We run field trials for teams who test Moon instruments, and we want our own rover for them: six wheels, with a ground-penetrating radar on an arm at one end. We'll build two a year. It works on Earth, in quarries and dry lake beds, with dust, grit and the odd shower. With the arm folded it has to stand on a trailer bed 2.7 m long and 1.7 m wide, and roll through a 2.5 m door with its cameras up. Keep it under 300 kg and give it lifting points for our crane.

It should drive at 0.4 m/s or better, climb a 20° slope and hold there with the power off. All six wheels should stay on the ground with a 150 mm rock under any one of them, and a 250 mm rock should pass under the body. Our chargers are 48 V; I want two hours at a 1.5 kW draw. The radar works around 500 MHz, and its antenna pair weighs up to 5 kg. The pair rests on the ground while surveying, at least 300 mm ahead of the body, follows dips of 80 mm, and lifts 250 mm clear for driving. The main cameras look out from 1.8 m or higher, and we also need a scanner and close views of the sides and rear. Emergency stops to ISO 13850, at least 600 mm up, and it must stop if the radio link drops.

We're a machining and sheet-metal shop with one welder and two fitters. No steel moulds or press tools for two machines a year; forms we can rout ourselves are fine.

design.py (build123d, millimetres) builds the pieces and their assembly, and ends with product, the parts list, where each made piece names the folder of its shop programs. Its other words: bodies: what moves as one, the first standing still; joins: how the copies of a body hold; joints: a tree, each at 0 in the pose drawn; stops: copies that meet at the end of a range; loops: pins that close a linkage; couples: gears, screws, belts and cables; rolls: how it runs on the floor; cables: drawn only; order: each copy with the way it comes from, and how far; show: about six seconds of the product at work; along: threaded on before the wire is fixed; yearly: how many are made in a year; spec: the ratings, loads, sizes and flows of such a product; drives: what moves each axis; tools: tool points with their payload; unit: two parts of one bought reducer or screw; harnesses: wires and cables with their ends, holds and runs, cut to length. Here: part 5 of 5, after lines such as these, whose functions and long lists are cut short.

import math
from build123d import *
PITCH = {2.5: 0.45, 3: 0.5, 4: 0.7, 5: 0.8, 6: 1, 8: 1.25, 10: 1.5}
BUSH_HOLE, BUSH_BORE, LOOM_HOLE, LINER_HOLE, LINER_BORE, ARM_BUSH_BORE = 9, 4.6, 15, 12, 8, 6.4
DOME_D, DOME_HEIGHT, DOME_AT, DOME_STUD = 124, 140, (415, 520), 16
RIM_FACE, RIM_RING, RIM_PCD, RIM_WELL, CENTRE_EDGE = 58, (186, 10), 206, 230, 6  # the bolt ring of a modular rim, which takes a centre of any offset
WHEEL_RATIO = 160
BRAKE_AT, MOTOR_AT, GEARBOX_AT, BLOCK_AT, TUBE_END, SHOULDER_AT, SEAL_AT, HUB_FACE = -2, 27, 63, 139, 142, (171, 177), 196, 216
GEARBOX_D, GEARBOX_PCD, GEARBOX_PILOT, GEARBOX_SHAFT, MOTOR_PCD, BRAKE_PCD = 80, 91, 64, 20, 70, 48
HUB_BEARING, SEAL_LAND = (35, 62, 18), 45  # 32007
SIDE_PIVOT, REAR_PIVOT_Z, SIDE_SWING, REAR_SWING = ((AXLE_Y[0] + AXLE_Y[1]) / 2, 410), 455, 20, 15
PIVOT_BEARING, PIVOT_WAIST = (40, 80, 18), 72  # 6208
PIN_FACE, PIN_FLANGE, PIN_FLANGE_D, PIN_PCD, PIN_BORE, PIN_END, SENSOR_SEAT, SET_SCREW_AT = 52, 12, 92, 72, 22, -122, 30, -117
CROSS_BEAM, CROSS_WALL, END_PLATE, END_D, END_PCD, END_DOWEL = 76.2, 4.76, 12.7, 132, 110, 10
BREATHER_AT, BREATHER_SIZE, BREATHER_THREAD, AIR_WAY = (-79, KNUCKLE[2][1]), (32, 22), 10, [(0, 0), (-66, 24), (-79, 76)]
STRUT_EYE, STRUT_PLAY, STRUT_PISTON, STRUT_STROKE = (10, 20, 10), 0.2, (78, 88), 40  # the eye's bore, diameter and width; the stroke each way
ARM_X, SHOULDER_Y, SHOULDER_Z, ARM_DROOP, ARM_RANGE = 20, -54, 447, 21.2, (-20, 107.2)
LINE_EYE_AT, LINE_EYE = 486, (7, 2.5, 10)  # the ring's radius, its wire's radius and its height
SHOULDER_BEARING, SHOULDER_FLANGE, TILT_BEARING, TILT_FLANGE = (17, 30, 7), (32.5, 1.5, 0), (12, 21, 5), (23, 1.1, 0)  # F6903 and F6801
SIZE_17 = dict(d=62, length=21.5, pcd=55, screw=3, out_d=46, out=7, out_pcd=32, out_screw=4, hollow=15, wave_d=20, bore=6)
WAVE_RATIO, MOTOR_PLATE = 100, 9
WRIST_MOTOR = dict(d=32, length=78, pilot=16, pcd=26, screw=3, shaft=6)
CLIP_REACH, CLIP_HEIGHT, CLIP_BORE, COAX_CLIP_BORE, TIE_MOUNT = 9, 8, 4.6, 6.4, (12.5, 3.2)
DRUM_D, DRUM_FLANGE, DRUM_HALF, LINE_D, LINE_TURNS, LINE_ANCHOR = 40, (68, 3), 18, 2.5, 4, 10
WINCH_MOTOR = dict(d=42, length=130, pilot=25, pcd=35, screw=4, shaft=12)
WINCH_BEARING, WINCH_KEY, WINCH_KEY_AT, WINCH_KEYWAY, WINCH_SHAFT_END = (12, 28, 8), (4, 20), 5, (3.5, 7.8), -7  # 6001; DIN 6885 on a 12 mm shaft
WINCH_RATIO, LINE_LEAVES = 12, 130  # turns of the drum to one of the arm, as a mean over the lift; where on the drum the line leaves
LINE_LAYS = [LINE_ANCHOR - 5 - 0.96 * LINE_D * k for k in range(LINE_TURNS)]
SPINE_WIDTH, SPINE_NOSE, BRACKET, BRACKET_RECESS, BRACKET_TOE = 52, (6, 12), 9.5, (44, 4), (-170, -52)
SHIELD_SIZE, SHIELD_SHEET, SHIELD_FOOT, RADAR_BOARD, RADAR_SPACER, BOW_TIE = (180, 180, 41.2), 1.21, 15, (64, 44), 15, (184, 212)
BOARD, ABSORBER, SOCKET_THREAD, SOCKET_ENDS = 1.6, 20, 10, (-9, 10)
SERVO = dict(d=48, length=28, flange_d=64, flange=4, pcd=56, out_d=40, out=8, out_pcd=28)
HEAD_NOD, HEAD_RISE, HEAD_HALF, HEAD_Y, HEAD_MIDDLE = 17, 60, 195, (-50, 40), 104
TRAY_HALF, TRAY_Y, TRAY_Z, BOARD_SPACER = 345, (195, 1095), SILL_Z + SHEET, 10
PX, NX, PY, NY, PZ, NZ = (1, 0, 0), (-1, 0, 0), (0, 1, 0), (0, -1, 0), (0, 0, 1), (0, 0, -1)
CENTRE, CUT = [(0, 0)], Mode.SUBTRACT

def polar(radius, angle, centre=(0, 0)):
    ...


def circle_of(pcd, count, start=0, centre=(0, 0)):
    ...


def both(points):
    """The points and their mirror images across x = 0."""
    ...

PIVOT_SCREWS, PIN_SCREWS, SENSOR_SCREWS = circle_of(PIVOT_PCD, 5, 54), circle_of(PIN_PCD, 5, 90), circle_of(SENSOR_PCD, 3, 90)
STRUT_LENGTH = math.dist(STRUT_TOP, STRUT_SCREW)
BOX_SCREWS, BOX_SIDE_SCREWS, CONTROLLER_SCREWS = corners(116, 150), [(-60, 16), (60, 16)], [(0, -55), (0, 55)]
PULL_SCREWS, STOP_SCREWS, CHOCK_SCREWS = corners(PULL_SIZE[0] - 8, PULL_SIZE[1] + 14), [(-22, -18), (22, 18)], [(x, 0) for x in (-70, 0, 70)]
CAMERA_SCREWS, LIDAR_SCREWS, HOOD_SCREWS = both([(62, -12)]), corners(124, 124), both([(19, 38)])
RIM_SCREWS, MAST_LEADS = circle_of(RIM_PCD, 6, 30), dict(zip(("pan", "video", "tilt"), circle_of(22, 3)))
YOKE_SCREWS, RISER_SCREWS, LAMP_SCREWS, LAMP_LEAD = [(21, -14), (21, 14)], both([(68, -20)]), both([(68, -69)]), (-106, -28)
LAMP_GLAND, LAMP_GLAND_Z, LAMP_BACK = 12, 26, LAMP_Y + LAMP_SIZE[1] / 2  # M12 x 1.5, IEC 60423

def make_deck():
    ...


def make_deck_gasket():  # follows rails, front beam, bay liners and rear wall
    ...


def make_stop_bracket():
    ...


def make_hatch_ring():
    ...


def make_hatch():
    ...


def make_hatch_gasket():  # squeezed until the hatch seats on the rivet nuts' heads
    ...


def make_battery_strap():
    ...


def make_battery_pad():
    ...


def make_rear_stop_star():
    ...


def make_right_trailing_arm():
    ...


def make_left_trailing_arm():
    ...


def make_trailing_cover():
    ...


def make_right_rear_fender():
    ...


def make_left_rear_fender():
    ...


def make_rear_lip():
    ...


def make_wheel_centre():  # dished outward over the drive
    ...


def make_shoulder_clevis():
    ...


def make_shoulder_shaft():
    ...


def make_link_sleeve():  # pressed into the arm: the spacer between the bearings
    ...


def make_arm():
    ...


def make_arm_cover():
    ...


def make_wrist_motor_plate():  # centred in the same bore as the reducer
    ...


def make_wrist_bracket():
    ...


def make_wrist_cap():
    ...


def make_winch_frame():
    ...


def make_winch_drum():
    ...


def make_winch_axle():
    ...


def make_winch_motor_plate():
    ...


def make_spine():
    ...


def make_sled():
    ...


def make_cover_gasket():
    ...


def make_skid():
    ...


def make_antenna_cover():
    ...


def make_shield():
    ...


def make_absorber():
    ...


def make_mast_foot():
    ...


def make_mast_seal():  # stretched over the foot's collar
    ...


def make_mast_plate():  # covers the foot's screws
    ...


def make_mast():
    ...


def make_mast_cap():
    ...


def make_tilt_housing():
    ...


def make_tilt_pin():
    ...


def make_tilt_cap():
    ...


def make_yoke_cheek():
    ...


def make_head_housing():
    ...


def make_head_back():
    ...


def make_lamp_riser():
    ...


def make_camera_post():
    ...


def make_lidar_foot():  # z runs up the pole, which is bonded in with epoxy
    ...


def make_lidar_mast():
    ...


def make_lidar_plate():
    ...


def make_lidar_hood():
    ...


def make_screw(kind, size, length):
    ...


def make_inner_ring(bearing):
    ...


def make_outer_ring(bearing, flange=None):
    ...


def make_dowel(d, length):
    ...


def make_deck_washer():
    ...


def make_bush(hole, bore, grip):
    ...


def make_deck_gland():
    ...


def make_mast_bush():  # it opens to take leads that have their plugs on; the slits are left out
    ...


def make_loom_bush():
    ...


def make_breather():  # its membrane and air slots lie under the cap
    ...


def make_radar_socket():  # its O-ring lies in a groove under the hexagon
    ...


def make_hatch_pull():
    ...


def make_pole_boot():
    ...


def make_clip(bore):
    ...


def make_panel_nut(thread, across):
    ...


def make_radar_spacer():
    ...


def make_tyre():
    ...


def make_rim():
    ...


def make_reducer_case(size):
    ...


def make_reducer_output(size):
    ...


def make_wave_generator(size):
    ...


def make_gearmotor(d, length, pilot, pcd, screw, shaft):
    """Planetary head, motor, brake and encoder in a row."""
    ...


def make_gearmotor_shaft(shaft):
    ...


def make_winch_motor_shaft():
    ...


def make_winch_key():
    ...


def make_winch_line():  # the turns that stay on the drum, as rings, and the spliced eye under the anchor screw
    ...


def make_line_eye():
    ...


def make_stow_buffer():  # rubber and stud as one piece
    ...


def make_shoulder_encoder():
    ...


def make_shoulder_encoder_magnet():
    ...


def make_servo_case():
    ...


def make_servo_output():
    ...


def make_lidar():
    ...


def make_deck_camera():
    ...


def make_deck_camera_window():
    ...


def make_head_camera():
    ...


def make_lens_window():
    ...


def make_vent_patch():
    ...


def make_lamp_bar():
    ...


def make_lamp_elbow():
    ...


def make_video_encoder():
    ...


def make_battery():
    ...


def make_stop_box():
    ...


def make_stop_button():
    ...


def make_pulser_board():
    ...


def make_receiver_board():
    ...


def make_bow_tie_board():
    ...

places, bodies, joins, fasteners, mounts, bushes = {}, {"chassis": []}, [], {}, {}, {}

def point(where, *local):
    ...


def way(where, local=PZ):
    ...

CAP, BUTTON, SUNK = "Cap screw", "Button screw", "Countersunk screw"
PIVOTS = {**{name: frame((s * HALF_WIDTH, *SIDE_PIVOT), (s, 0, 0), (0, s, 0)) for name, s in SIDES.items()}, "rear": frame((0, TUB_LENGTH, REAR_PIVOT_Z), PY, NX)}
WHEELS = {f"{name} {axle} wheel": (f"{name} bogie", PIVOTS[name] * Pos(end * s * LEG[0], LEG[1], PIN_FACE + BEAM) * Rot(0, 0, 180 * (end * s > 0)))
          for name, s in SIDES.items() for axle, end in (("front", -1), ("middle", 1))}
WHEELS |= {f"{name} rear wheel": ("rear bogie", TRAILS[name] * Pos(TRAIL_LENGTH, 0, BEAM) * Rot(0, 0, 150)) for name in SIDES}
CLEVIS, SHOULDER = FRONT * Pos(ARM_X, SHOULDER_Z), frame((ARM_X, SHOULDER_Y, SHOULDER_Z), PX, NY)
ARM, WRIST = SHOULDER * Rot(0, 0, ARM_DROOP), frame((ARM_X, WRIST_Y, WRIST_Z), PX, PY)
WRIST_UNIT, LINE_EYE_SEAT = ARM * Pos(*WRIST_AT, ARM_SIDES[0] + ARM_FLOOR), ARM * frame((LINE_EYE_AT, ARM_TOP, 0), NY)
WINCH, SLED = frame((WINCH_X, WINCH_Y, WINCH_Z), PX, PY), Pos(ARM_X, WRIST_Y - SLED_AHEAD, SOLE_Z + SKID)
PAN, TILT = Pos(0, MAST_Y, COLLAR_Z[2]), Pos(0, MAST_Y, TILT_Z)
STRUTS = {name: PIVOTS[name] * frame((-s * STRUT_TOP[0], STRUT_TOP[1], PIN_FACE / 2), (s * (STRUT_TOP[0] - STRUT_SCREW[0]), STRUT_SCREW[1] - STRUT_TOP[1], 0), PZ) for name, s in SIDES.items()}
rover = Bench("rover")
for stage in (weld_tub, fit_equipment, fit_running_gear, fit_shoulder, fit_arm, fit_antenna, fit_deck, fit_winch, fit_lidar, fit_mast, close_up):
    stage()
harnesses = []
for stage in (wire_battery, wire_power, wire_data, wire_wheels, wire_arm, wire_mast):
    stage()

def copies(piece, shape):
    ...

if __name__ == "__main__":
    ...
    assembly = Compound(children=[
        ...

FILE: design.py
        *copies("Rear stop star", make_rear_stop_star()),  # Rear stop star
        *copies("Left trailing arm", make_left_trailing_arm()),  # Left trailing arm
        *copies("Trailing cover", make_trailing_cover()),  # Trailing cover
        *copies("Breather", make_breather()),  # Breather
        *copies("Left rear fender", make_left_rear_fender()),  # Left rear fender
        *copies("Rear lip", make_rear_lip()),  # Rear lip
        *copies("Trailing dowel", make_dowel(END_DOWEL, 36)),  # Trailing dowel
        *copies("Right trailing arm", make_right_trailing_arm()),  # Right trailing arm
        *copies("Right rear fender", make_right_rear_fender()),  # Right rear fender
        *copies("Tyre", make_tyre()),  # Tyre
        *copies("Rim", make_rim()),  # Rim
        *copies("Wheel centre", make_wheel_centre()),  # Wheel centre
        *copies("Clevis dowel", make_dowel(6, 24)),  # Clevis dowel
        *copies("Shoulder clevis", make_shoulder_clevis()),  # Shoulder clevis
        *copies("Shoulder bearing outer", make_outer_ring(SHOULDER_BEARING, SHOULDER_FLANGE)),  # Shoulder bearing outer
        *copies("Shoulder bearing inner", make_inner_ring(SHOULDER_BEARING)),  # Shoulder bearing inner
        *copies("Arm bush", make_bush(BUSH_HOLE, ARM_BUSH_BORE, 6)),  # Arm bush
        *copies("Stow buffer", make_stow_buffer()),  # Stow buffer
        *copies("Arm", make_arm()),  # Arm
        *copies("Link sleeve", make_link_sleeve()),  # Link sleeve
        *copies("Arm cover", make_arm_cover()),  # Arm cover
        *copies("Line eye", make_line_eye()),  # Line eye
        *copies("Arm reducer case", make_reducer_case(SIZE_17)),  # Arm reducer case
        *copies("Arm reducer output", make_reducer_output(SIZE_17)),  # Arm reducer output
        *copies("Arm wave generator", make_wave_generator(SIZE_17)),  # Arm wave generator
        *copies("Wrist motor plate", make_wrist_motor_plate()),  # Wrist motor plate
        *copies("Wrist motor", make_gearmotor(**WRIST_MOTOR)),  # Wrist motor
        *copies("Wrist motor shaft", make_gearmotor_shaft(WRIST_MOTOR["shaft"])),  # Wrist motor shaft
        *copies("Cable clip", make_clip(CLIP_BORE)),  # Cable clip
        *copies("Coax clip", make_clip(COAX_CLIP_BORE)),  # Coax clip
        *copies("Shoulder shaft", make_shoulder_shaft()),  # Shoulder shaft
        *copies("Shoulder encoder", make_shoulder_encoder()),  # Shoulder encoder
        *copies("Shoulder encoder magnet", make_shoulder_encoder_magnet()),  # Shoulder encoder magnet
        *copies("Sled", make_sled()),  # Sled
        *copies("Skid", make_skid()),  # Skid
        *copies("Bow tie board", make_bow_tie_board()),  # Bow tie board
        *copies("Absorber", make_absorber()),  # Absorber
        *copies("Shield", make_shield()),  # Shield
        *copies("Radar spacer", make_radar_spacer()),  # Radar spacer
        *copies("Pulser board", make_pulser_board()),  # Pulser board
        *copies("Cover gasket", make_cover_gasket()),  # Cover gasket
        *copies("Antenna cover", make_antenna_cover()),  # Antenna cover
        *copies("Radar socket", make_radar_socket()),  # Radar socket
        *copies("Socket nut", make_panel_nut(SOCKET_THREAD, 14)),  # Socket nut
        *copies("Receiver board", make_receiver_board()),  # Receiver board
        *copies("Spine", make_spine()),  # Spine
        *copies("Wrist bracket", make_wrist_bracket()),  # Wrist bracket
        *copies("Wrist cap", make_wrist_cap()),  # Wrist cap
        *copies("Cable liner", make_bush(LINER_HOLE, LINER_BORE, 13)),  # Cable liner
        *copies("Deck gasket", make_deck_gasket()),  # Deck gasket
        *copies("Deck washer", make_deck_washer()),  # Deck washer
        *copies("Deck", make_deck()),  # Deck
        *copies("Hatch ring", make_hatch_ring()),  # Hatch ring
        *copies("Stop bracket", make_stop_bracket()),  # Stop bracket
        *copies("Hatch gasket", make_hatch_gasket()),  # Hatch gasket
        *copies("Deck gland", make_deck_gland()),  # Deck gland
        *copies("Camera post", make_camera_post()),  # Camera post
        *copies("Deck camera", make_deck_camera()),  # Deck camera
        *copies("Deck camera window", make_deck_camera_window()),  # Deck camera window
        *copies("Stop box", make_stop_box()),  # Stop box
        *copies("Stop button", make_stop_button()),  # Stop button
        *copies("Winch drum", make_winch_drum()),  # Winch drum
        *copies("Winch bearing outer", make_outer_ring(WINCH_BEARING)),  # Winch bearing outer
        *copies("Winch bearing inner", make_inner_ring(WINCH_BEARING)),  # Winch bearing inner
        *copies("Winch line", make_winch_line()),  # Winch line
        *copies("Winch motor plate", make_winch_motor_plate()),  # Winch motor plate
        *copies("Winch motor", make_gearmotor(**WINCH_MOTOR)),  # Winch motor
        *copies("Winch motor shaft", make_winch_motor_shaft()),  # Winch motor shaft
        *copies("Winch key", make_winch_key()),  # Winch key
        *copies("Winch frame", make_winch_frame()),  # Winch frame
        *copies("Winch axle", make_winch_axle()),  # Winch axle
        *copies("Lidar mast", make_lidar_mast()),  # Lidar mast
        *copies("Lidar plate", make_lidar_plate()),  # Lidar plate
        *copies("Lidar foot", make_lidar_foot()),  # Lidar foot
        *copies("Lidar hood", make_lidar_hood()),  # Lidar hood
        *copies("Lidar", make_lidar()),  # Lidar
        *copies("Mast foot", make_mast_foot()),  # Mast foot
        *copies("Mast", make_mast()),  # Mast
        *copies("Mast cap", make_mast_cap()),  # Mast cap
        *copies("Mast seal", make_mast_seal()),  # Mast seal
        *copies("Mast plate", make_mast_plate()),  # Mast plate
        *copies("Servo case", make_servo_case()),  # Servo case
        *copies("Servo output", make_servo_output()),  # Servo output
        *copies("Servo dowel", make_dowel(3, 8)),  # Servo dowel
        *copies("Tilt housing", make_tilt_housing()),  # Tilt housing
        *copies("Loom bush", make_loom_bush()),  # Loom bush
        *copies("Tilt bearing outer", make_outer_ring(TILT_BEARING, TILT_FLANGE)),  # Tilt bearing outer
        *copies("Tilt bearing inner", make_inner_ring(TILT_BEARING)),  # Tilt bearing inner
        *copies("Tilt pin", make_tilt_pin()),  # Tilt pin
        *copies("Yoke cheek", make_yoke_cheek()),  # Yoke cheek
        *copies("Tilt cap", make_tilt_cap()),  # Tilt cap
        *copies("Head housing", make_head_housing()),  # Head housing
        *copies("Lens window", make_lens_window()),  # Lens window
        *copies("Vent patch", make_vent_patch()),  # Vent patch

        *copies("Head camera", make_head_camera()),  # Head camera
        *copies("Video encoder", make_video_encoder()),  # Video encoder
        *copies("Lamp riser", make_lamp_riser()),  # Lamp riser
        *copies("Lamp bar", make_lamp_bar()),  # Lamp bar
        *copies("Lamp elbow", make_lamp_elbow()),  # Lamp elbow
        *copies("Head back", make_head_back()),  # Head back
        *copies("Mast bush", make_mast_bush()),  # Mast bush
        *copies("Battery pad", make_battery_pad()),  # Battery pad
        *copies("Battery", make_battery()),  # Battery
        *copies("Battery strap", make_battery_strap()),  # Battery strap
        *copies("Pole boot", make_pole_boot()),  # Pole boot
        *copies("Hatch", make_hatch()),  # Hatch
        *copies("Hatch pull", make_hatch_pull()),  # Hatch pull
        *copies("Button screw M2.5x4", make_screw(BUTTON, 2.5, 4)),  # Button screw M2.5x4
        *copies("Button screw M2.5x8", make_screw(BUTTON, 2.5, 8)),  # Button screw M2.5x8
        *copies("Button screw M3x10", make_screw(BUTTON, 3, 10)),  # Button screw M3x10
        *copies("Button screw M3x25", make_screw(BUTTON, 3, 25)),  # Button screw M3x25
        *copies("Button screw M3x6", make_screw(BUTTON, 3, 6)),  # Button screw M3x6
        *copies("Button screw M3x8", make_screw(BUTTON, 3, 8)),  # Button screw M3x8
        *copies("Button screw M4x10", make_screw(BUTTON, 4, 10)),  # Button screw M4x10
        *copies("Button screw M4x12", make_screw(BUTTON, 4, 12)),  # Button screw M4x12
        *copies("Button screw M4x20", make_screw(BUTTON, 4, 20)),  # Button screw M4x20
        *copies("Button screw M4x8", make_screw(BUTTON, 4, 8)),  # Button screw M4x8
        *copies("Button screw M5x12", make_screw(BUTTON, 5, 12)),  # Button screw M5x12
        *copies("Button screw M5x16", make_screw(BUTTON, 5, 16)),  # Button screw M5x16
        *copies("Button screw M5x20", make_screw(BUTTON, 5, 20)),  # Button screw M5x20
        *copies("Button screw M5x25", make_screw(BUTTON, 5, 25)),  # Button screw M5x25
        *copies("Button screw M6x12", make_screw(BUTTON, 6, 12)),  # Button screw M6x12
        *copies("Button screw M6x16", make_screw(BUTTON, 6, 16)),  # Button screw M6x16
        *copies("Button screw M6x25", make_screw(BUTTON, 6, 25)),  # Button screw M6x25
        *copies("Button screw M6x50", make_screw(BUTTON, 6, 50)),  # Button screw M6x50
        *copies("Button screw M8x16", make_screw(BUTTON, 8, 16)),  # Button screw M8x16
        *copies("Cap screw M3x10", make_screw(CAP, 3, 10)),  # Cap screw M3x10
        *copies("Cap screw M3x12", make_screw(CAP, 3, 12)),  # Cap screw M3x12
        *copies("Cap screw M3x30", make_screw(CAP, 3, 30)),  # Cap screw M3x30
        *copies("Cap screw M3x35", make_screw(CAP, 3, 35)),  # Cap screw M3x35
        *copies("Cap screw M3x40", make_screw(CAP, 3, 40)),  # Cap screw M3x40
        *copies("Cap screw M3x8", make_screw(CAP, 3, 8)),  # Cap screw M3x8
        *copies("Cap screw M4x10", make_screw(CAP, 4, 10)),  # Cap screw M4x10
        *copies("Cap screw M4x12", make_screw(CAP, 4, 12)),  # Cap screw M4x12
        *copies("Cap screw M4x25", make_screw(CAP, 4, 25)),  # Cap screw M4x25
        *copies("Cap screw M4x45", make_screw(CAP, 4, 45)),  # Cap screw M4x45
        *copies("Cap screw M4x8", make_screw(CAP, 4, 8)),  # Cap screw M4x8
        *copies("Cap screw M5x16", make_screw(CAP, 5, 16)),  # Cap screw M5x16
        *copies("Cap screw M5x20", make_screw(CAP, 5, 20)),  # Cap screw M5x20
        *copies("Cap screw M5x40", make_screw(CAP, 5, 40)),  # Cap screw M5x40
        *copies("Cap screw M8x25", make_screw(CAP, 8, 25)),  # Cap screw M8x25
        *copies("Cap screw M8x40", make_screw(CAP, 8, 40)),  # Cap screw M8x40
        *copies("Cap screw M8x50", make_screw(CAP, 8, 50)),  # Cap screw M8x50
        *copies("Cap screw M8x70", make_screw(CAP, 8, 70)),  # Cap screw M8x70
        *copies("Countersunk screw M4x12", make_screw(SUNK, 4, 12)),  # Countersunk screw M4x12
        *copies("Countersunk screw M5x30", make_screw(SUNK, 5, 30)),  # Countersunk screw M5x30
        *copies("Tapping screw 2.9x16", make_screw("Tapping screw", 2.9, 16)),  # Tapping screw 2.9x16
        *copies("Wheel bolt M10x16", make_screw("Wheel bolt", 10, 16)),  # Wheel bolt M10x16
    ])

BAR_ALLOY, SHEET_ALLOY, STEEL, STAINLESS = "aluminium 6061-T6", "aluminium 5052-H32", "alloy steel 42CrMo4", "stainless steel 303"
LIGHT, DARK, PANEL, WHITE, BLACK = "#c9cacf paint", "#55534f paint", "#626261 paint", "#f1f2f0 paint", "#17181a paint"
SILVER, GOLD, OLIVE, WHITE_PLASTIC, GREY_PLASTIC = "anodised aluminium", "#8a6410 paint", "#6f6a14 paint", "#f3f4f2 plastic", "#666c70 plastic"
LINE_COLOUR = "#9a9c9e plastic"


def made(material, finish, *names):
    return {name: {"folder": name.lower().replace(" ", "_"), "material": material, "finish": finish} for name in names}


def bought(what, material, finish, parts):
    """The pieces of one bought article: name, then grams and threads."""
    return {name: {"bought": what, "material": material, "finish": finish, "grams": grams, **({"threads": sum(threads, [])} if threads else {})} for name, (grams, *threads) in parts.items()}


def threads(points, d, z0, z1, pitch=None, male=False):
    return [{"male": male, "d": d, "pitch": pitch or PITCH[d], "from": [x, y, z0], "to": [x, y, z1]} for x, y in points]


def gland_thread(length, male):
    return [{"male": male, "d": LAMP_GLAND, "pitch": 1.5, "from": [LAMP_LEAD[0], LAMP_BACK, LAMP_GLAND_Z], "to": [LAMP_LEAD[0], LAMP_BACK - length, LAMP_GLAND_Z]}]


def reducer(joint, what, size, grams):
    bolts = threads(circle_of(size["out_pcd"], 6), size["out_screw"], -size["out"], 2.2 * size["out_screw"] - size["out"])
    return bought(what, "alloy steel", "grey steel", {f"{joint} reducer case": [grams[0]], f"{joint} reducer output": [grams[1], bolts], f"{joint} wave generator": [grams[2]]})


def hinge(name, on, moves, where, axis, travel=None, **more):
    return {"name": name, "type": "hinge", "on": on, "moves": moves, "at": point(where, 0, 0, 0), "axis": list(axis), **({"range": travel} if travel else {}), **more}


def slide(name, on, moves, where, stroke):
    return {"name": name, "type": "slide", "on": on, "moves": moves, "at": point(where, 0, 0, 0), "axis": way(where), "range": [-stroke, stroke]}


def on_drum(angle):
    return point(WINCH, *polar((DRUM_D + LINE_D) / 2, angle), LINE_LAYS[-1] - LINE_D)


WHEEL_NUMBER = {wheel: k + 1 for k, wheel in enumerate(WHEELS)}
SWING = {"left": SIDE_SWING, "right": SIDE_SWING, "rear": REAR_SWING}

product = {
    "name": "Lunar analogue rover with ground-penetrating radar arm",
    "yearly": 2,
    "pieces": {
        **made(BAR_ALLOY, LIGHT, "Sill", "Cross tube", "Tail tube", "Post", "Mast post", "Left rail", "Right rail", "Front beam", "Mast beam", "Side pivot plate", "Rear pivot plate",
               "Backing plate", "Shoulder clevis", "Tilt housing"),
        **made(SHEET_ALLOY, LIGHT, "Belly", "Left side wall", "Right side wall", "Front wall", "Rear wall", "Bay liner", "Bay shelf", "Pivot rib"),
        **made(SHEET_ALLOY, DARK, "Deck", "Hatch", "Hatch ring", "Stop bracket", "Mast plate"),
        **made(SHEET_ALLOY, PANEL, "Radiator panel"),
        **made(SHEET_ALLOY, "#73787c paint", "Front box"),
        **made(SHEET_ALLOY, "aluminium", "Box bracket", "Tray", "Shield"),
        **made(SHEET_ALLOY, BLACK, "Bogie cover", "Trailing cover", "Yoke cheek", "Battery strap"),
        **made(BAR_ALLOY, "#2f3839 paint", "Wheel centre"),
        **made(BAR_ALLOY, "aluminium", "Pivot spacer"),
        **made(BAR_ALLOY, BLACK, "Bogie beam", "Left trailing arm", "Right trailing arm", "Cross beam", "Pivot pad", "End plate", "Motor tube", "Winch drum", "Lamp riser", "Head back"),
        **made(BAR_ALLOY, SILVER, "Pivot housing", "Bearing block", "Winch frame", "Winch axle", "Winch motor plate", "Wrist motor plate",
               "Arm", "Wrist bracket", "Camera post", "Lidar foot", "Tilt cap"),
        **made(SHEET_ALLOY, SILVER, "Arm cover"),
        **made(STEEL, "zinc steel", "Pivot pin", "Hub", "Shoulder shaft"),
        **made("phosphor bronze", "bronze", "Link sleeve"),
        **made("structural steel S355", "zinc steel", "Side stop star", "Rear stop star"),
        **made(STAINLESS, "stainless steel", "Shaft cap", "Tilt pin", "Strut pin"),
        **made("ASA", WHITE_PLASTIC, "Long fender", "Left rear fender", "Right rear fender", "Long lip", "Rear lip", "Antenna cover"),
        **made("ASA", GREY_PLASTIC, "Sled", "Skid"),
        **made("acetal (POM)", WHITE_PLASTIC, "Spine", "Battery chock"),
        **made("acetal (POM)", GREY_PLASTIC, "Wrist cap"),
        **made("PA12", WHITE_PLASTIC, "Lidar hood"),
        **made("rubber EPDM", "black rubber", "Mast seal"),
        **made("foam", "black foam", "Absorber"),  # carbon-loaded microwave foam
        **made("foam", "black foam", "Deck gasket", "Hatch gasket", "Cover gasket", "Battery pad"),  # self-adhesive closed-cell EPDM
        **made(BAR_ALLOY, OLIVE, "Mast foot", "Mast cap", "Lifting lug"),
        **made(BAR_ALLOY, WHITE, "Mast", "Lidar mast"),
        **made(SHEET_ALLOY, WHITE, "Lidar plate"),
        **made(BAR_ALLOY, GOLD, "Head housing"),
        **made("FR4", "green", "Power board", "Joint board", "Pulser board", "Receiver board", "Bow tie board"),
        **fasteners,
        "Small clinch nut": {"bought": "CLINCH M4"},
        "Large clinch nut": {"bought": "CLINCH M6"},
        "Set screw": {"bought": "ISO4026 M4x6"},
        "Clevis dowel": {"bought": "ISO2338 6x24"},
        "Trailing dowel": {"bought": "ISO2338 10x36"},
        "Servo dowel": {"bought": "ISO2338 3x8"},
        **bought("blind rivet nut M5, countersunk head, closed end, sheet 3-5.5, steel", "steel", "zinc steel", {"Sunk rivet nut": [3, threads(CENTRE, 5, -9, -19)]}),
        **bought("shim washer DIN 988, 6 x 12 x 1, stainless steel", "stainless steel", "stainless steel", {"Deck washer": [0.6]}),
        **bought("blind rivet nut M5, flat head, closed end, sheet 3-5.5, steel", "steel", "zinc steel", {"Rivet nut": [3.2, threads(CENTRE, 5, -9, -19)]}),
        **bought("flanged sealed ball bearing F6903-2RS, 17 x 30 x 7", "bearing steel", "ground steel", {"Shoulder bearing outer": [13], "Shoulder bearing inner": [6]}),
        **bought("flanged sealed ball bearing F6801-2RS, 12 x 21 x 5", "bearing steel", "ground steel", {"Tilt bearing outer": [4.5], "Tilt bearing inner": [2.5]}),
        **bought("sealed ball bearing 6001-2RS, 12 x 28 x 8", "bearing steel", "ground steel", {"Winch bearing outer": [15], "Winch bearing inner": [7]}),
        **bought("sealed ball bearing 6208-2RS C3, 40 x 80 x 18", "bearing steel", "ground steel", {"Pivot bearing outer": [250], "Pivot bearing inner": [120]}),
        **bought("taper roller bearing 32007, 35 x 62 x 18", "bearing steel", "ground steel", {"Hub bearing cup": [70], "Hub bearing cone": [150]}),
        **bought("rotary shaft seal 45 x 62 x 8, type A, nbr", "rubber NBR", "black rubber", {"Hub seal": [18]}),
        **bought("self-locking bearing nut M35 x 1.5", "steel", "zinc steel", {"Hub nut": [60, threads(CENTRE, HUB_BEARING[0], 8, 0, 1.5)]}),
        **bought("self-locking bearing nut M40 x 1.5", "steel", "zinc steel", {"Pivot nut": [85, threads(CENTRE, PIVOT_BEARING[0], 9, 0, 1.5)]}),
        **bought("parallel key DIN 6885 A 6 x 6 x 50", "steel C45", "steel", {"Hub key": [14]}),
        **bought("parallel key DIN 6885 A 4 x 4 x 20", "steel C45", "steel", {"Winch key": [2.4]}),
        **bought("hole plug for a 20 mm bore", "LDPE", "black plastic", {"Hub plug": [3]}),
        **bought("tubeless all-terrain tyre 22 x 9-10 on a modular rim with a 6 x M8 bolt ring, 150 kg", "rubber NR", "black rubber", {"Tyre": [5200]}),
        **bought("tubeless all-terrain tyre 22 x 9-10 on a modular rim with a 6 x M8 bolt ring, 150 kg", "aluminium", "#2f3839 paint", {"Rim": [1500, threads(RIM_SCREWS, 8, RIM_FACE, RIM_FACE - RIM_RING[1])]}),
        **bought("planetary gearbox 80, three stages, 160 to 1, 130 N m, 210 N m peak", "alloy steel", "black steel",
                 {"Gearbox case": [1500, threads(circle_of(MOTOR_PCD, 4, 45), 4, GEARBOX_AT, GEARBOX_AT + 12)], "Gearbox carrier": [950], "Gearbox sun": [60]}),
        **bought("flat brushless motor 80 mm, 48 V, 220 W, 0.6 N m, 3500 rpm", "steel", "steel",
                 {"Wheel motor stator": [690, threads(circle_of(BRAKE_PCD, 3, 60), 3, MOTOR_AT, MOTOR_AT + 11)], "Wheel motor rotor": [220]}),
        **bought("power-off holding brake for a 56 mm motor flange, 24 V 6 W, 1 N m, D-bore 8", "mild steel S235", "zinc steel", {"Wheel brake body": [305], "Wheel brake disc": [25]}),
        **bought("absolute magnetic kit encoder 36 mm, 14 bit, SSI, 5 V", "aluminium", "black plastic", {"Wheel encoder": [30], "Wheel encoder magnet": [6]}),
        **bought("hollow-shaft angle sensor, bore 30, absolute, 5 V analogue", "aluminium", "black plastic", {"Angle sensor": [150], 
                 "Angle sensor ring": [45, [{"male": False, "d": 4, "pitch": PITCH[4], "from": [0, 22, SET_SCREW_AT], "to": [0, SENSOR_SEAT / 2 - 0.2, SET_SCREW_AT]}]]}),
        **bought("polyurethane-faced steel stop sleeve 8 x 20 x 25", "steel", "black rubber", {"Stop bush": [32]}),  # core and facing as one piece
        **bought("hydraulic damper 22 x 10, 80 stroke, bushed eyes of 10", "steel", "#b9bcc0 paint", {"Strut tube": [190]}),
        **bought("hydraulic damper 22 x 10, 80 stroke, bushed eyes of 10", "steel", "chrome", {"Strut rod": [115]}),
        **bought("breather with membrane M10, black", "aluminium", BLACK, {"Breather": [40, threads(CENTRE, BREATHER_THREAD, 0, -12, male=True)]}),
        **reducer("Arm", "strain wave reducer, flat unit 17 with crossed roller bearing, 100 to 1, 27 N m", SIZE_17, (290, 140, 30)),
        **bought("planetary gear motor 42 mm, 24 V, 12 rpm, 12 N m, with brake and multi-turn SSI encoder", "steel", "steel",
                 {"Winch motor": [950, threads(circle_of(WINCH_MOTOR["pcd"], 4, 45), WINCH_MOTOR["screw"], 0, 7)], "Winch motor shaft": [50]}),
        **bought("planetary gear motor 32 mm, 24 V, 170 rpm, 0.35 N m, with brake and multi-turn SSI encoder", "steel", "steel",
                 {"Wrist motor": [290, threads(circle_of(WRIST_MOTOR["pcd"], 4, 45), WRIST_MOTOR["screw"], 0, 7)], "Wrist motor shaft": [8]}),
        **bought("sealed absolute magnetic encoder 35 mm, 14 bit, SSI, 5 V", "aluminium", SILVER, {"Shoulder encoder": [30], "Shoulder encoder magnet": [4]}),
        **bought("braided UHMWPE rope 2.5 mm, 5.8 kN, 1.5 m with spliced eyes", "cord", LINE_COLOUR, {"Winch line": [5]}),
        **bought("eye bolt M6, stainless steel", "stainless steel", "stainless steel", {"Line eye": [13, threads(CENTRE, 6, 0, -12, male=True)]}),
        **bought("parabolic rubber buffer 30 x 36, non-marking, stud M6", "rubber NR", "#c9cacf rubber", {"Stow buffer": [28, threads(CENTRE, 6, 0, -10, male=True)]}),
        **bought("hollow-shaft servo actuator 48 mm, brushed 24 V, 100 to 1, 10 N m, with crossed roller bearing, brake and multi-turn SSI encoder", "steel", "grey steel",
                 {"Servo case": [300], "Servo output": [80, threads(circle_of(SERVO["out_pcd"], 4, 45), 3, SERVO["out"], 0)]}),
        **bought("scanning lidar 360 degrees, Ethernet with PoE, 20 W", "aluminium", "#1b1c1e paint", {"Lidar": [2400, threads(LIDAR_SCREWS, 5, 0, 10)]}),
        **bought("stereo hazard camera, Ethernet with PoE, 5 W", "aluminium", "#dcc82c paint", {"Deck camera": [480, threads(CAMERA_SCREWS, 5, 0, 10)]}),
        **bought("stereo hazard camera, Ethernet with PoE, 5 W", "glass", "#20220e plastic", {"Deck camera window": [28]}),
        **bought("camera module with lens, power and video over coax, 1 W", "aluminium", "black plastic", {"Head camera": [35]}),
        **bought("neutral density window 22 x 2", "glass", "#1a1c22 plastic", {"Lens window": [2]}),
        **bought("adhesive vent membrane 32 x 16", "felt", "black felt", {"Vent patch": [0.2]}),  # expanded PTFE on a fleece
        **bought("twin LED lamp bar 12 V 12 W", "aluminium", "#625c16 paint", {"Lamp bar": [750, threads(LAMP_SCREWS, 4, 0, 12), gland_thread(10, False)]}),
        **bought("right-angle cable outlet M12 x 1.5, swivelling", "PA6", "black plastic", {"Lamp elbow": [20, gland_thread(8, True)]}),
        **bought("three-channel video encoder, PoE, with a 12 V lamp output", "aluminium", "black plastic", {"Video encoder": [120, threads(both([(28, 0)]), 4, 0, 6)]}),
        **bought("dome aerial 2.4 GHz, stud mount M16", "ASA", "#5d7078 plastic", {"Radio dome": [380, threads(CENTRE, DOME_STUD, 0, -12, 1.5, True)]}),
        **bought("panel nut M16 x 1.5", "brass", "nickel", {"Dome nut": [9, threads(CENTRE, DOME_STUD, 5, 0, 1.5)]}),
        **bought("panel nut M22 x 1.5", "brass", "nickel", {"Panel nut": [10, threads(CENTRE, 22, 5, 0, 1.5)]}),
        **bought("panel nut M10 x 1", "brass", "nickel", {"Socket nut": [3.5, threads(CENTRE, SOCKET_THREAD, 5, 0, 1)]}),
        **bought("sealed SMA bulkhead socket M10 x 1 with O-ring, U.FL inside", "brass", "nickel", {"Radar socket": [11, threads(CENTRE, SOCKET_THREAD, 0, SOCKET_ENDS[0], 1, True)]}),
        **bought("emergency stop button in a sealed box, 40 mm head, twist release, 1 NC, 24 V 4 A", "PA6", "#dcc82c plastic", {"Stop box": [130, threads(STOP_SCREWS, 4, 0, 10)]}),
        **bought("emergency stop button in a sealed box, 40 mm head, twist release, 1 NC, 24 V 4 A", "PA6", "#c0281e plastic", {"Stop button": [30]}),
        **bought("flush push button 22 mm, 1 NO, 24 V 4 A", "PA6", "#27408b plastic", {"Reset button": [35, threads(CENTRE, 22, 0, -16, 1.5, True)]}),
        **bought("M12 panel socket, 4 poles, 4 A, for a 22 mm hole", "PA6", "black plastic", {"Loop socket": [20, threads(CENTRE, 22, 0, -16, 1.5, True)]}),
        **bought("keyed supply socket with cap, 2 poles, 24 V 5 A", "PA6", "black plastic", {"Tow socket": [25, threads(CENTRE, 22, 0, -16, 1.5, True)]}),
        **bought("recessed pull 44 x 104, closed back, with seal", "ABS", "#55534f plastic", {"Hatch pull": [32]}),
        **bought("duckbill drain valve for a 12 mm hole", "rubber EPDM", "black rubber", {"Drain valve": [1.3]}),
        **bought("insulating boot for an M8 pole, two entries", "rubber EPDM", "black rubber", {"Pole boot": [11]}),
        **bought("battery isolator switch 60 V 100 A", "PA6", "#c0281e plastic", {"Isolator": [110, threads(CENTRE, 22, 0, -16, 1.5, True)]}),
        **bought("charge socket with cap, 2 poles, 60 V 50 A", "PA6", "black plastic", {"Charge socket": [30, threads(CENTRE, 22, 0, -16, 1.5, True)]}),
        **bought("swivel lifting eye bolt M8, 300 kg in any direction", "alloy steel", "#7d7420 paint", {"Lifting eye": [50, threads(CENTRE, 8, 0, -13, male=True)]}),  # eye and bolt as one piece
        **bought("LiFePO4 battery 48 V 80 Ah, 15 cells, 270 x 520 x 215, with protection board, thermistors and two handles", "ABS", "#27406b plastic", {"Battery": [42000]}),
        **bought("brushless servo drive 48 V 15 A, CAN with terminator switch, safe torque off, brake output fed from a 24 V input, brake release input", "aluminium", "#2b2d31 paint", {"Wheel driver": [330]}),
        **bought("fanless computer 24 V 45 W with CAN", "aluminium", "#2b2d31 paint", {"Computer": [1400]}),
        **bought("Ethernet switch, 8 PoE ports, 24 V input, 90 W", "aluminium", "#31507a paint", {"Network switch": [650]}),
        **bought("DC-DC converter 48 V to 24 V, 350 W", "aluminium", "aluminium", {"Converter": [950]}),
        **bought("data radio 2.4 GHz, PoE, 8 W, with a remote stop contact of 3 A that opens when the link is lost", "aluminium", "#2b2d31 paint", {"Radio": [350]}),
        **bought("inertial unit, USB, 1 W", "aluminium", "#c8641e paint", {"Inertial unit": [70]}),
        **bought("DC contactor 100 A with precharge, coil 24 V 2 W", "PA6", "black plastic", {"Contactor": [400]}),
        **bought("bolt-down fuse 80 V 50 A in holder", "PA6", "black plastic", {"Main fuse": [80]}),
        **bought("radar timing and sampling unit, 24 V 8 W, Ethernet", "aluminium", "aluminium", {"Radar controller": [750, threads(CONTROLLER_SCREWS, 4, 0, 8)]}),
        **bought("hexagon standoff M3 x 10, male-female", "brass", "nickel", {"Board standoff": [2, threads(CENTRE, 3, 0, -6, male=True), threads(CENTRE, 3, BOARD_SPACER, BOARD_SPACER - 6)]}),
        **bought("hexagon standoff M3 x 15, female-female", "aluminium", "aluminium", {"Radar spacer": [0.8, threads(CENTRE, 3, 0, 7), threads(CENTRE, 3, RADAR_SPACER, RADAR_SPACER - 7)]}),
        **bought("split cable grommet for a 9 mm hole", "rubber EPDM", "black rubber", {"Cable bush": [0.6]}),
        **bought("split cable grommet for a 15 mm hole, two cables", "rubber EPDM", "black rubber", {"Loom bush": [1.5]}),
        **bought("split cable grommet for a 22 mm hole", "rubber EPDM", "black rubber", {"Pin bush": [1.4]}),
        **bought("split cable grommet for a 9 mm hole, 6 mm cable", "rubber EPDM", "black rubber", {"Arm bush": [0.4]}),
        **bought("split cable entry grommet for a 40 mm hole, three cables", "rubber EPDM", "black rubber", {"Mast bush": [15]}),
        **bought("split deck grommet for a 9 mm hole, 44 mm skirt", "rubber EPDM", "black rubber", {"Deck gland": [11]}),
        **bought("split sleeve grommet for a 12 mm hole, 13 long", "rubber EPDM", "black rubber", {"Cable liner": [1.2]}),
        **bought("rubber washer 7.2 x 15 x 2.5", "rubber EPDM", "#d9dad8 rubber", {"Fender washer": [0.4]}),
        **bought("flanged compression limiter M5, 7 x 5, flange 15", "aluminium", "aluminium", {"Fender sleeve": [0.6]}),
        **bought("adhesive tie base 12.5 x 12.5", "PA6", "white plastic", {"Tie mount": [0.3]}),
        **bought("stand-off cable clip for 3 to 4.5 mm", "PA6", "#b9bcc0 plastic", {"Cable clip": [0.4]}),
        **bought("stand-off cable clip for 5 to 6.5 mm", "PA6", "#b9bcc0 plastic", {"Coax clip": [0.4]}),
    },
    "bodies": bodies,
    "joins": joins,
    "joints": [
        *[hinge(f"{name} bogie", "chassis", f"{name} bogie", at, way(at), [-SWING[name], SWING[name]], holds_by="load") for name, at in PIVOTS.items()],  # passive: the ground sets them
        *[hinge(wheel, bogie, wheel, at * Pos(0, 0, SHOULDER_AT[1]), PX) for wheel, (bogie, at) in WHEELS.items()],
        *[hinge(f"{wheel} rotor", bogie, f"{wheel} rotor", at * Pos(0, 0, MOTOR_AT), PX) for wheel, (bogie, at) in WHEELS.items()],
        *[hinge(f"{name} strut", "chassis", f"{name} strut", at, PX) for name, at in STRUTS.items()],
        *[slide(f"{name} strut rod", f"{name} strut", f"{name} strut rod", at, STRUT_STROKE) for name, at in STRUTS.items()],
        hinge("shoulder", "chassis", "arm", SHOULDER, NX, list(ARM_RANGE)),  # the line lifts the arm and its weight lowers it; on a slack line the sled follows the ground
        hinge("winch", "chassis", "drum", WINCH, NX),
        hinge("wrist", "arm", "antenna", WRIST, NX, [-ARM_RANGE[1] - 90, -ARM_RANGE[0]]),  # from upright when stowed to level with the arm right down
        hinge("wrist input", "arm", "wrist input", WRIST, NX),
        hinge("pan", "chassis", "pan block", PAN, PZ, [-175, 175]),
        hinge("tilt", "pan block", "head", TILT, NX, [HEAD_NOD - 60, HEAD_NOD + 60]),
    ],
    "stops": [{"joint": f"{name} bogie", "at": end * SWING[name], "between": ["Rear stop star-1" if name == "rear" else f"Side stop star-{k + 1}", f"Stop bush-{len(PIVOT_SCREWS) * k + n + 1}"]}
              for k, name in enumerate(PIVOTS) for n, end in enumerate((-1, 1))]
             + [{"joint": "shoulder", "at": ARM_RANGE[1], "between": ["Arm-1", "Stow buffer-1"]}],
    "loops": [{"between": [f"{name} strut rod", f"{name} bogie"], "at": point(at, 0, 0, STRUT_LENGTH), "axis": list(PX)} for name, at in STRUTS.items()],
    "couples": [
        *[{"follows": f"{wheel} rotor", "drive": wheel, "ratio": WHEEL_RATIO, "between": [f"Gearbox sun-{k}", f"Gearbox carrier-{k}"], "unit": True} for wheel, k in WHEEL_NUMBER.items()],
        {"follows": "winch", "drive": "shoulder", "ratio": WINCH_RATIO, "cable": True},
        {"follows": "wrist input", "drive": "wrist", "ratio": -WAVE_RATIO, "between": ["Arm wave generator-1", "Arm reducer output-1"], "unit": True},
    ],
    "cables": [{"d": LINE_D, "finish": LINE_COLOUR, "through": [["drum", on_drum(LINE_LEAVES - 20)], ["chassis", on_drum(LINE_LEAVES)], ["arm", point(LINE_EYE_SEAT, 0, 0, LINE_EYE[2])]]}],
    "drives": [  # motor torque x ratio x 0.75 (planetary) or 0.65 (strain wave), within the reducer's rating; peaks at the drivers' current limits
        *[{"joint": wheel, "by": [f"Wheel motor stator-{k}", f"Wheel motor rotor-{k}"], "rated": 72, "peak": 130, "speed": 104, "brake": True} for wheel, k in WHEEL_NUMBER.items()],
        {"joint": "shoulder", "by": ["Winch motor-1", "Winch motor shaft-1"], "rated": 102, "peak": 145, "speed": 6, "brake": True},  # 560 N in the line, on a lever of 182 mm with the sled on the ground
        {"joint": "wrist", "by": ["Wrist motor-1", "Wrist motor shaft-1"], "rated": 20, "peak": 27, "speed": 10, "brake": True},
        {"joint": "pan", "by": ["Servo case-1", "Servo output-1"], "rated": 10, "peak": 15, "speed": 30, "brake": True},
        {"joint": "tilt", "by": ["Servo case-2", "Servo output-2"], "rated": 10, "peak": 15, "speed": 30, "brake": True},
    ],
    "tools": [{"on": "Wrist bracket-1", "at": point(WRIST, 0, 0, -SPINE_WIDTH / 2), "payload_kg": 5}],
    "rolls": {"along": list(PY), "wheels": [[wheel, f"Tyre-{k}"] for wheel, k in WHEEL_NUMBER.items()]},  # a survey tows the sled, the skids' upturned ends leading; the other way it is carried
    "harnesses": harnesses,
    "order": rover.steps,
    "show": [
        {"move": {"shoulder": -1.5, "wrist": 1.5, "tilt": -10}, "seconds": 1},  # the winch sets the sled down
        {"move": {"roll": 700}, "seconds": 2},  # a survey line
        {"move": {"shoulder": 50, "wrist": -50, "pan": 50, "tilt": HEAD_NOD}, "seconds": 1.5},  # carried level over a rock
        {"move": {"shoulder": ARM_RANGE[1], "wrist": -ARM_RANGE[1] - 90, "pan": 170}, "seconds": 2},  # stowed before the front wall
        {"move": {"roll": 0, "pan": -60}, "seconds": 1.5},
        {"move": {"shoulder": 50, "wrist": -50, "pan": -30, "tilt": -20}, "seconds": 1.5},
        {"move": {"shoulder": 0, "wrist": 0, "pan": 0, "tilt": 0}, "seconds": 1},
    ],
    "spec": {"grams": 259000, "volts": 48, "watts": 1500, "run_hours": 2},
}
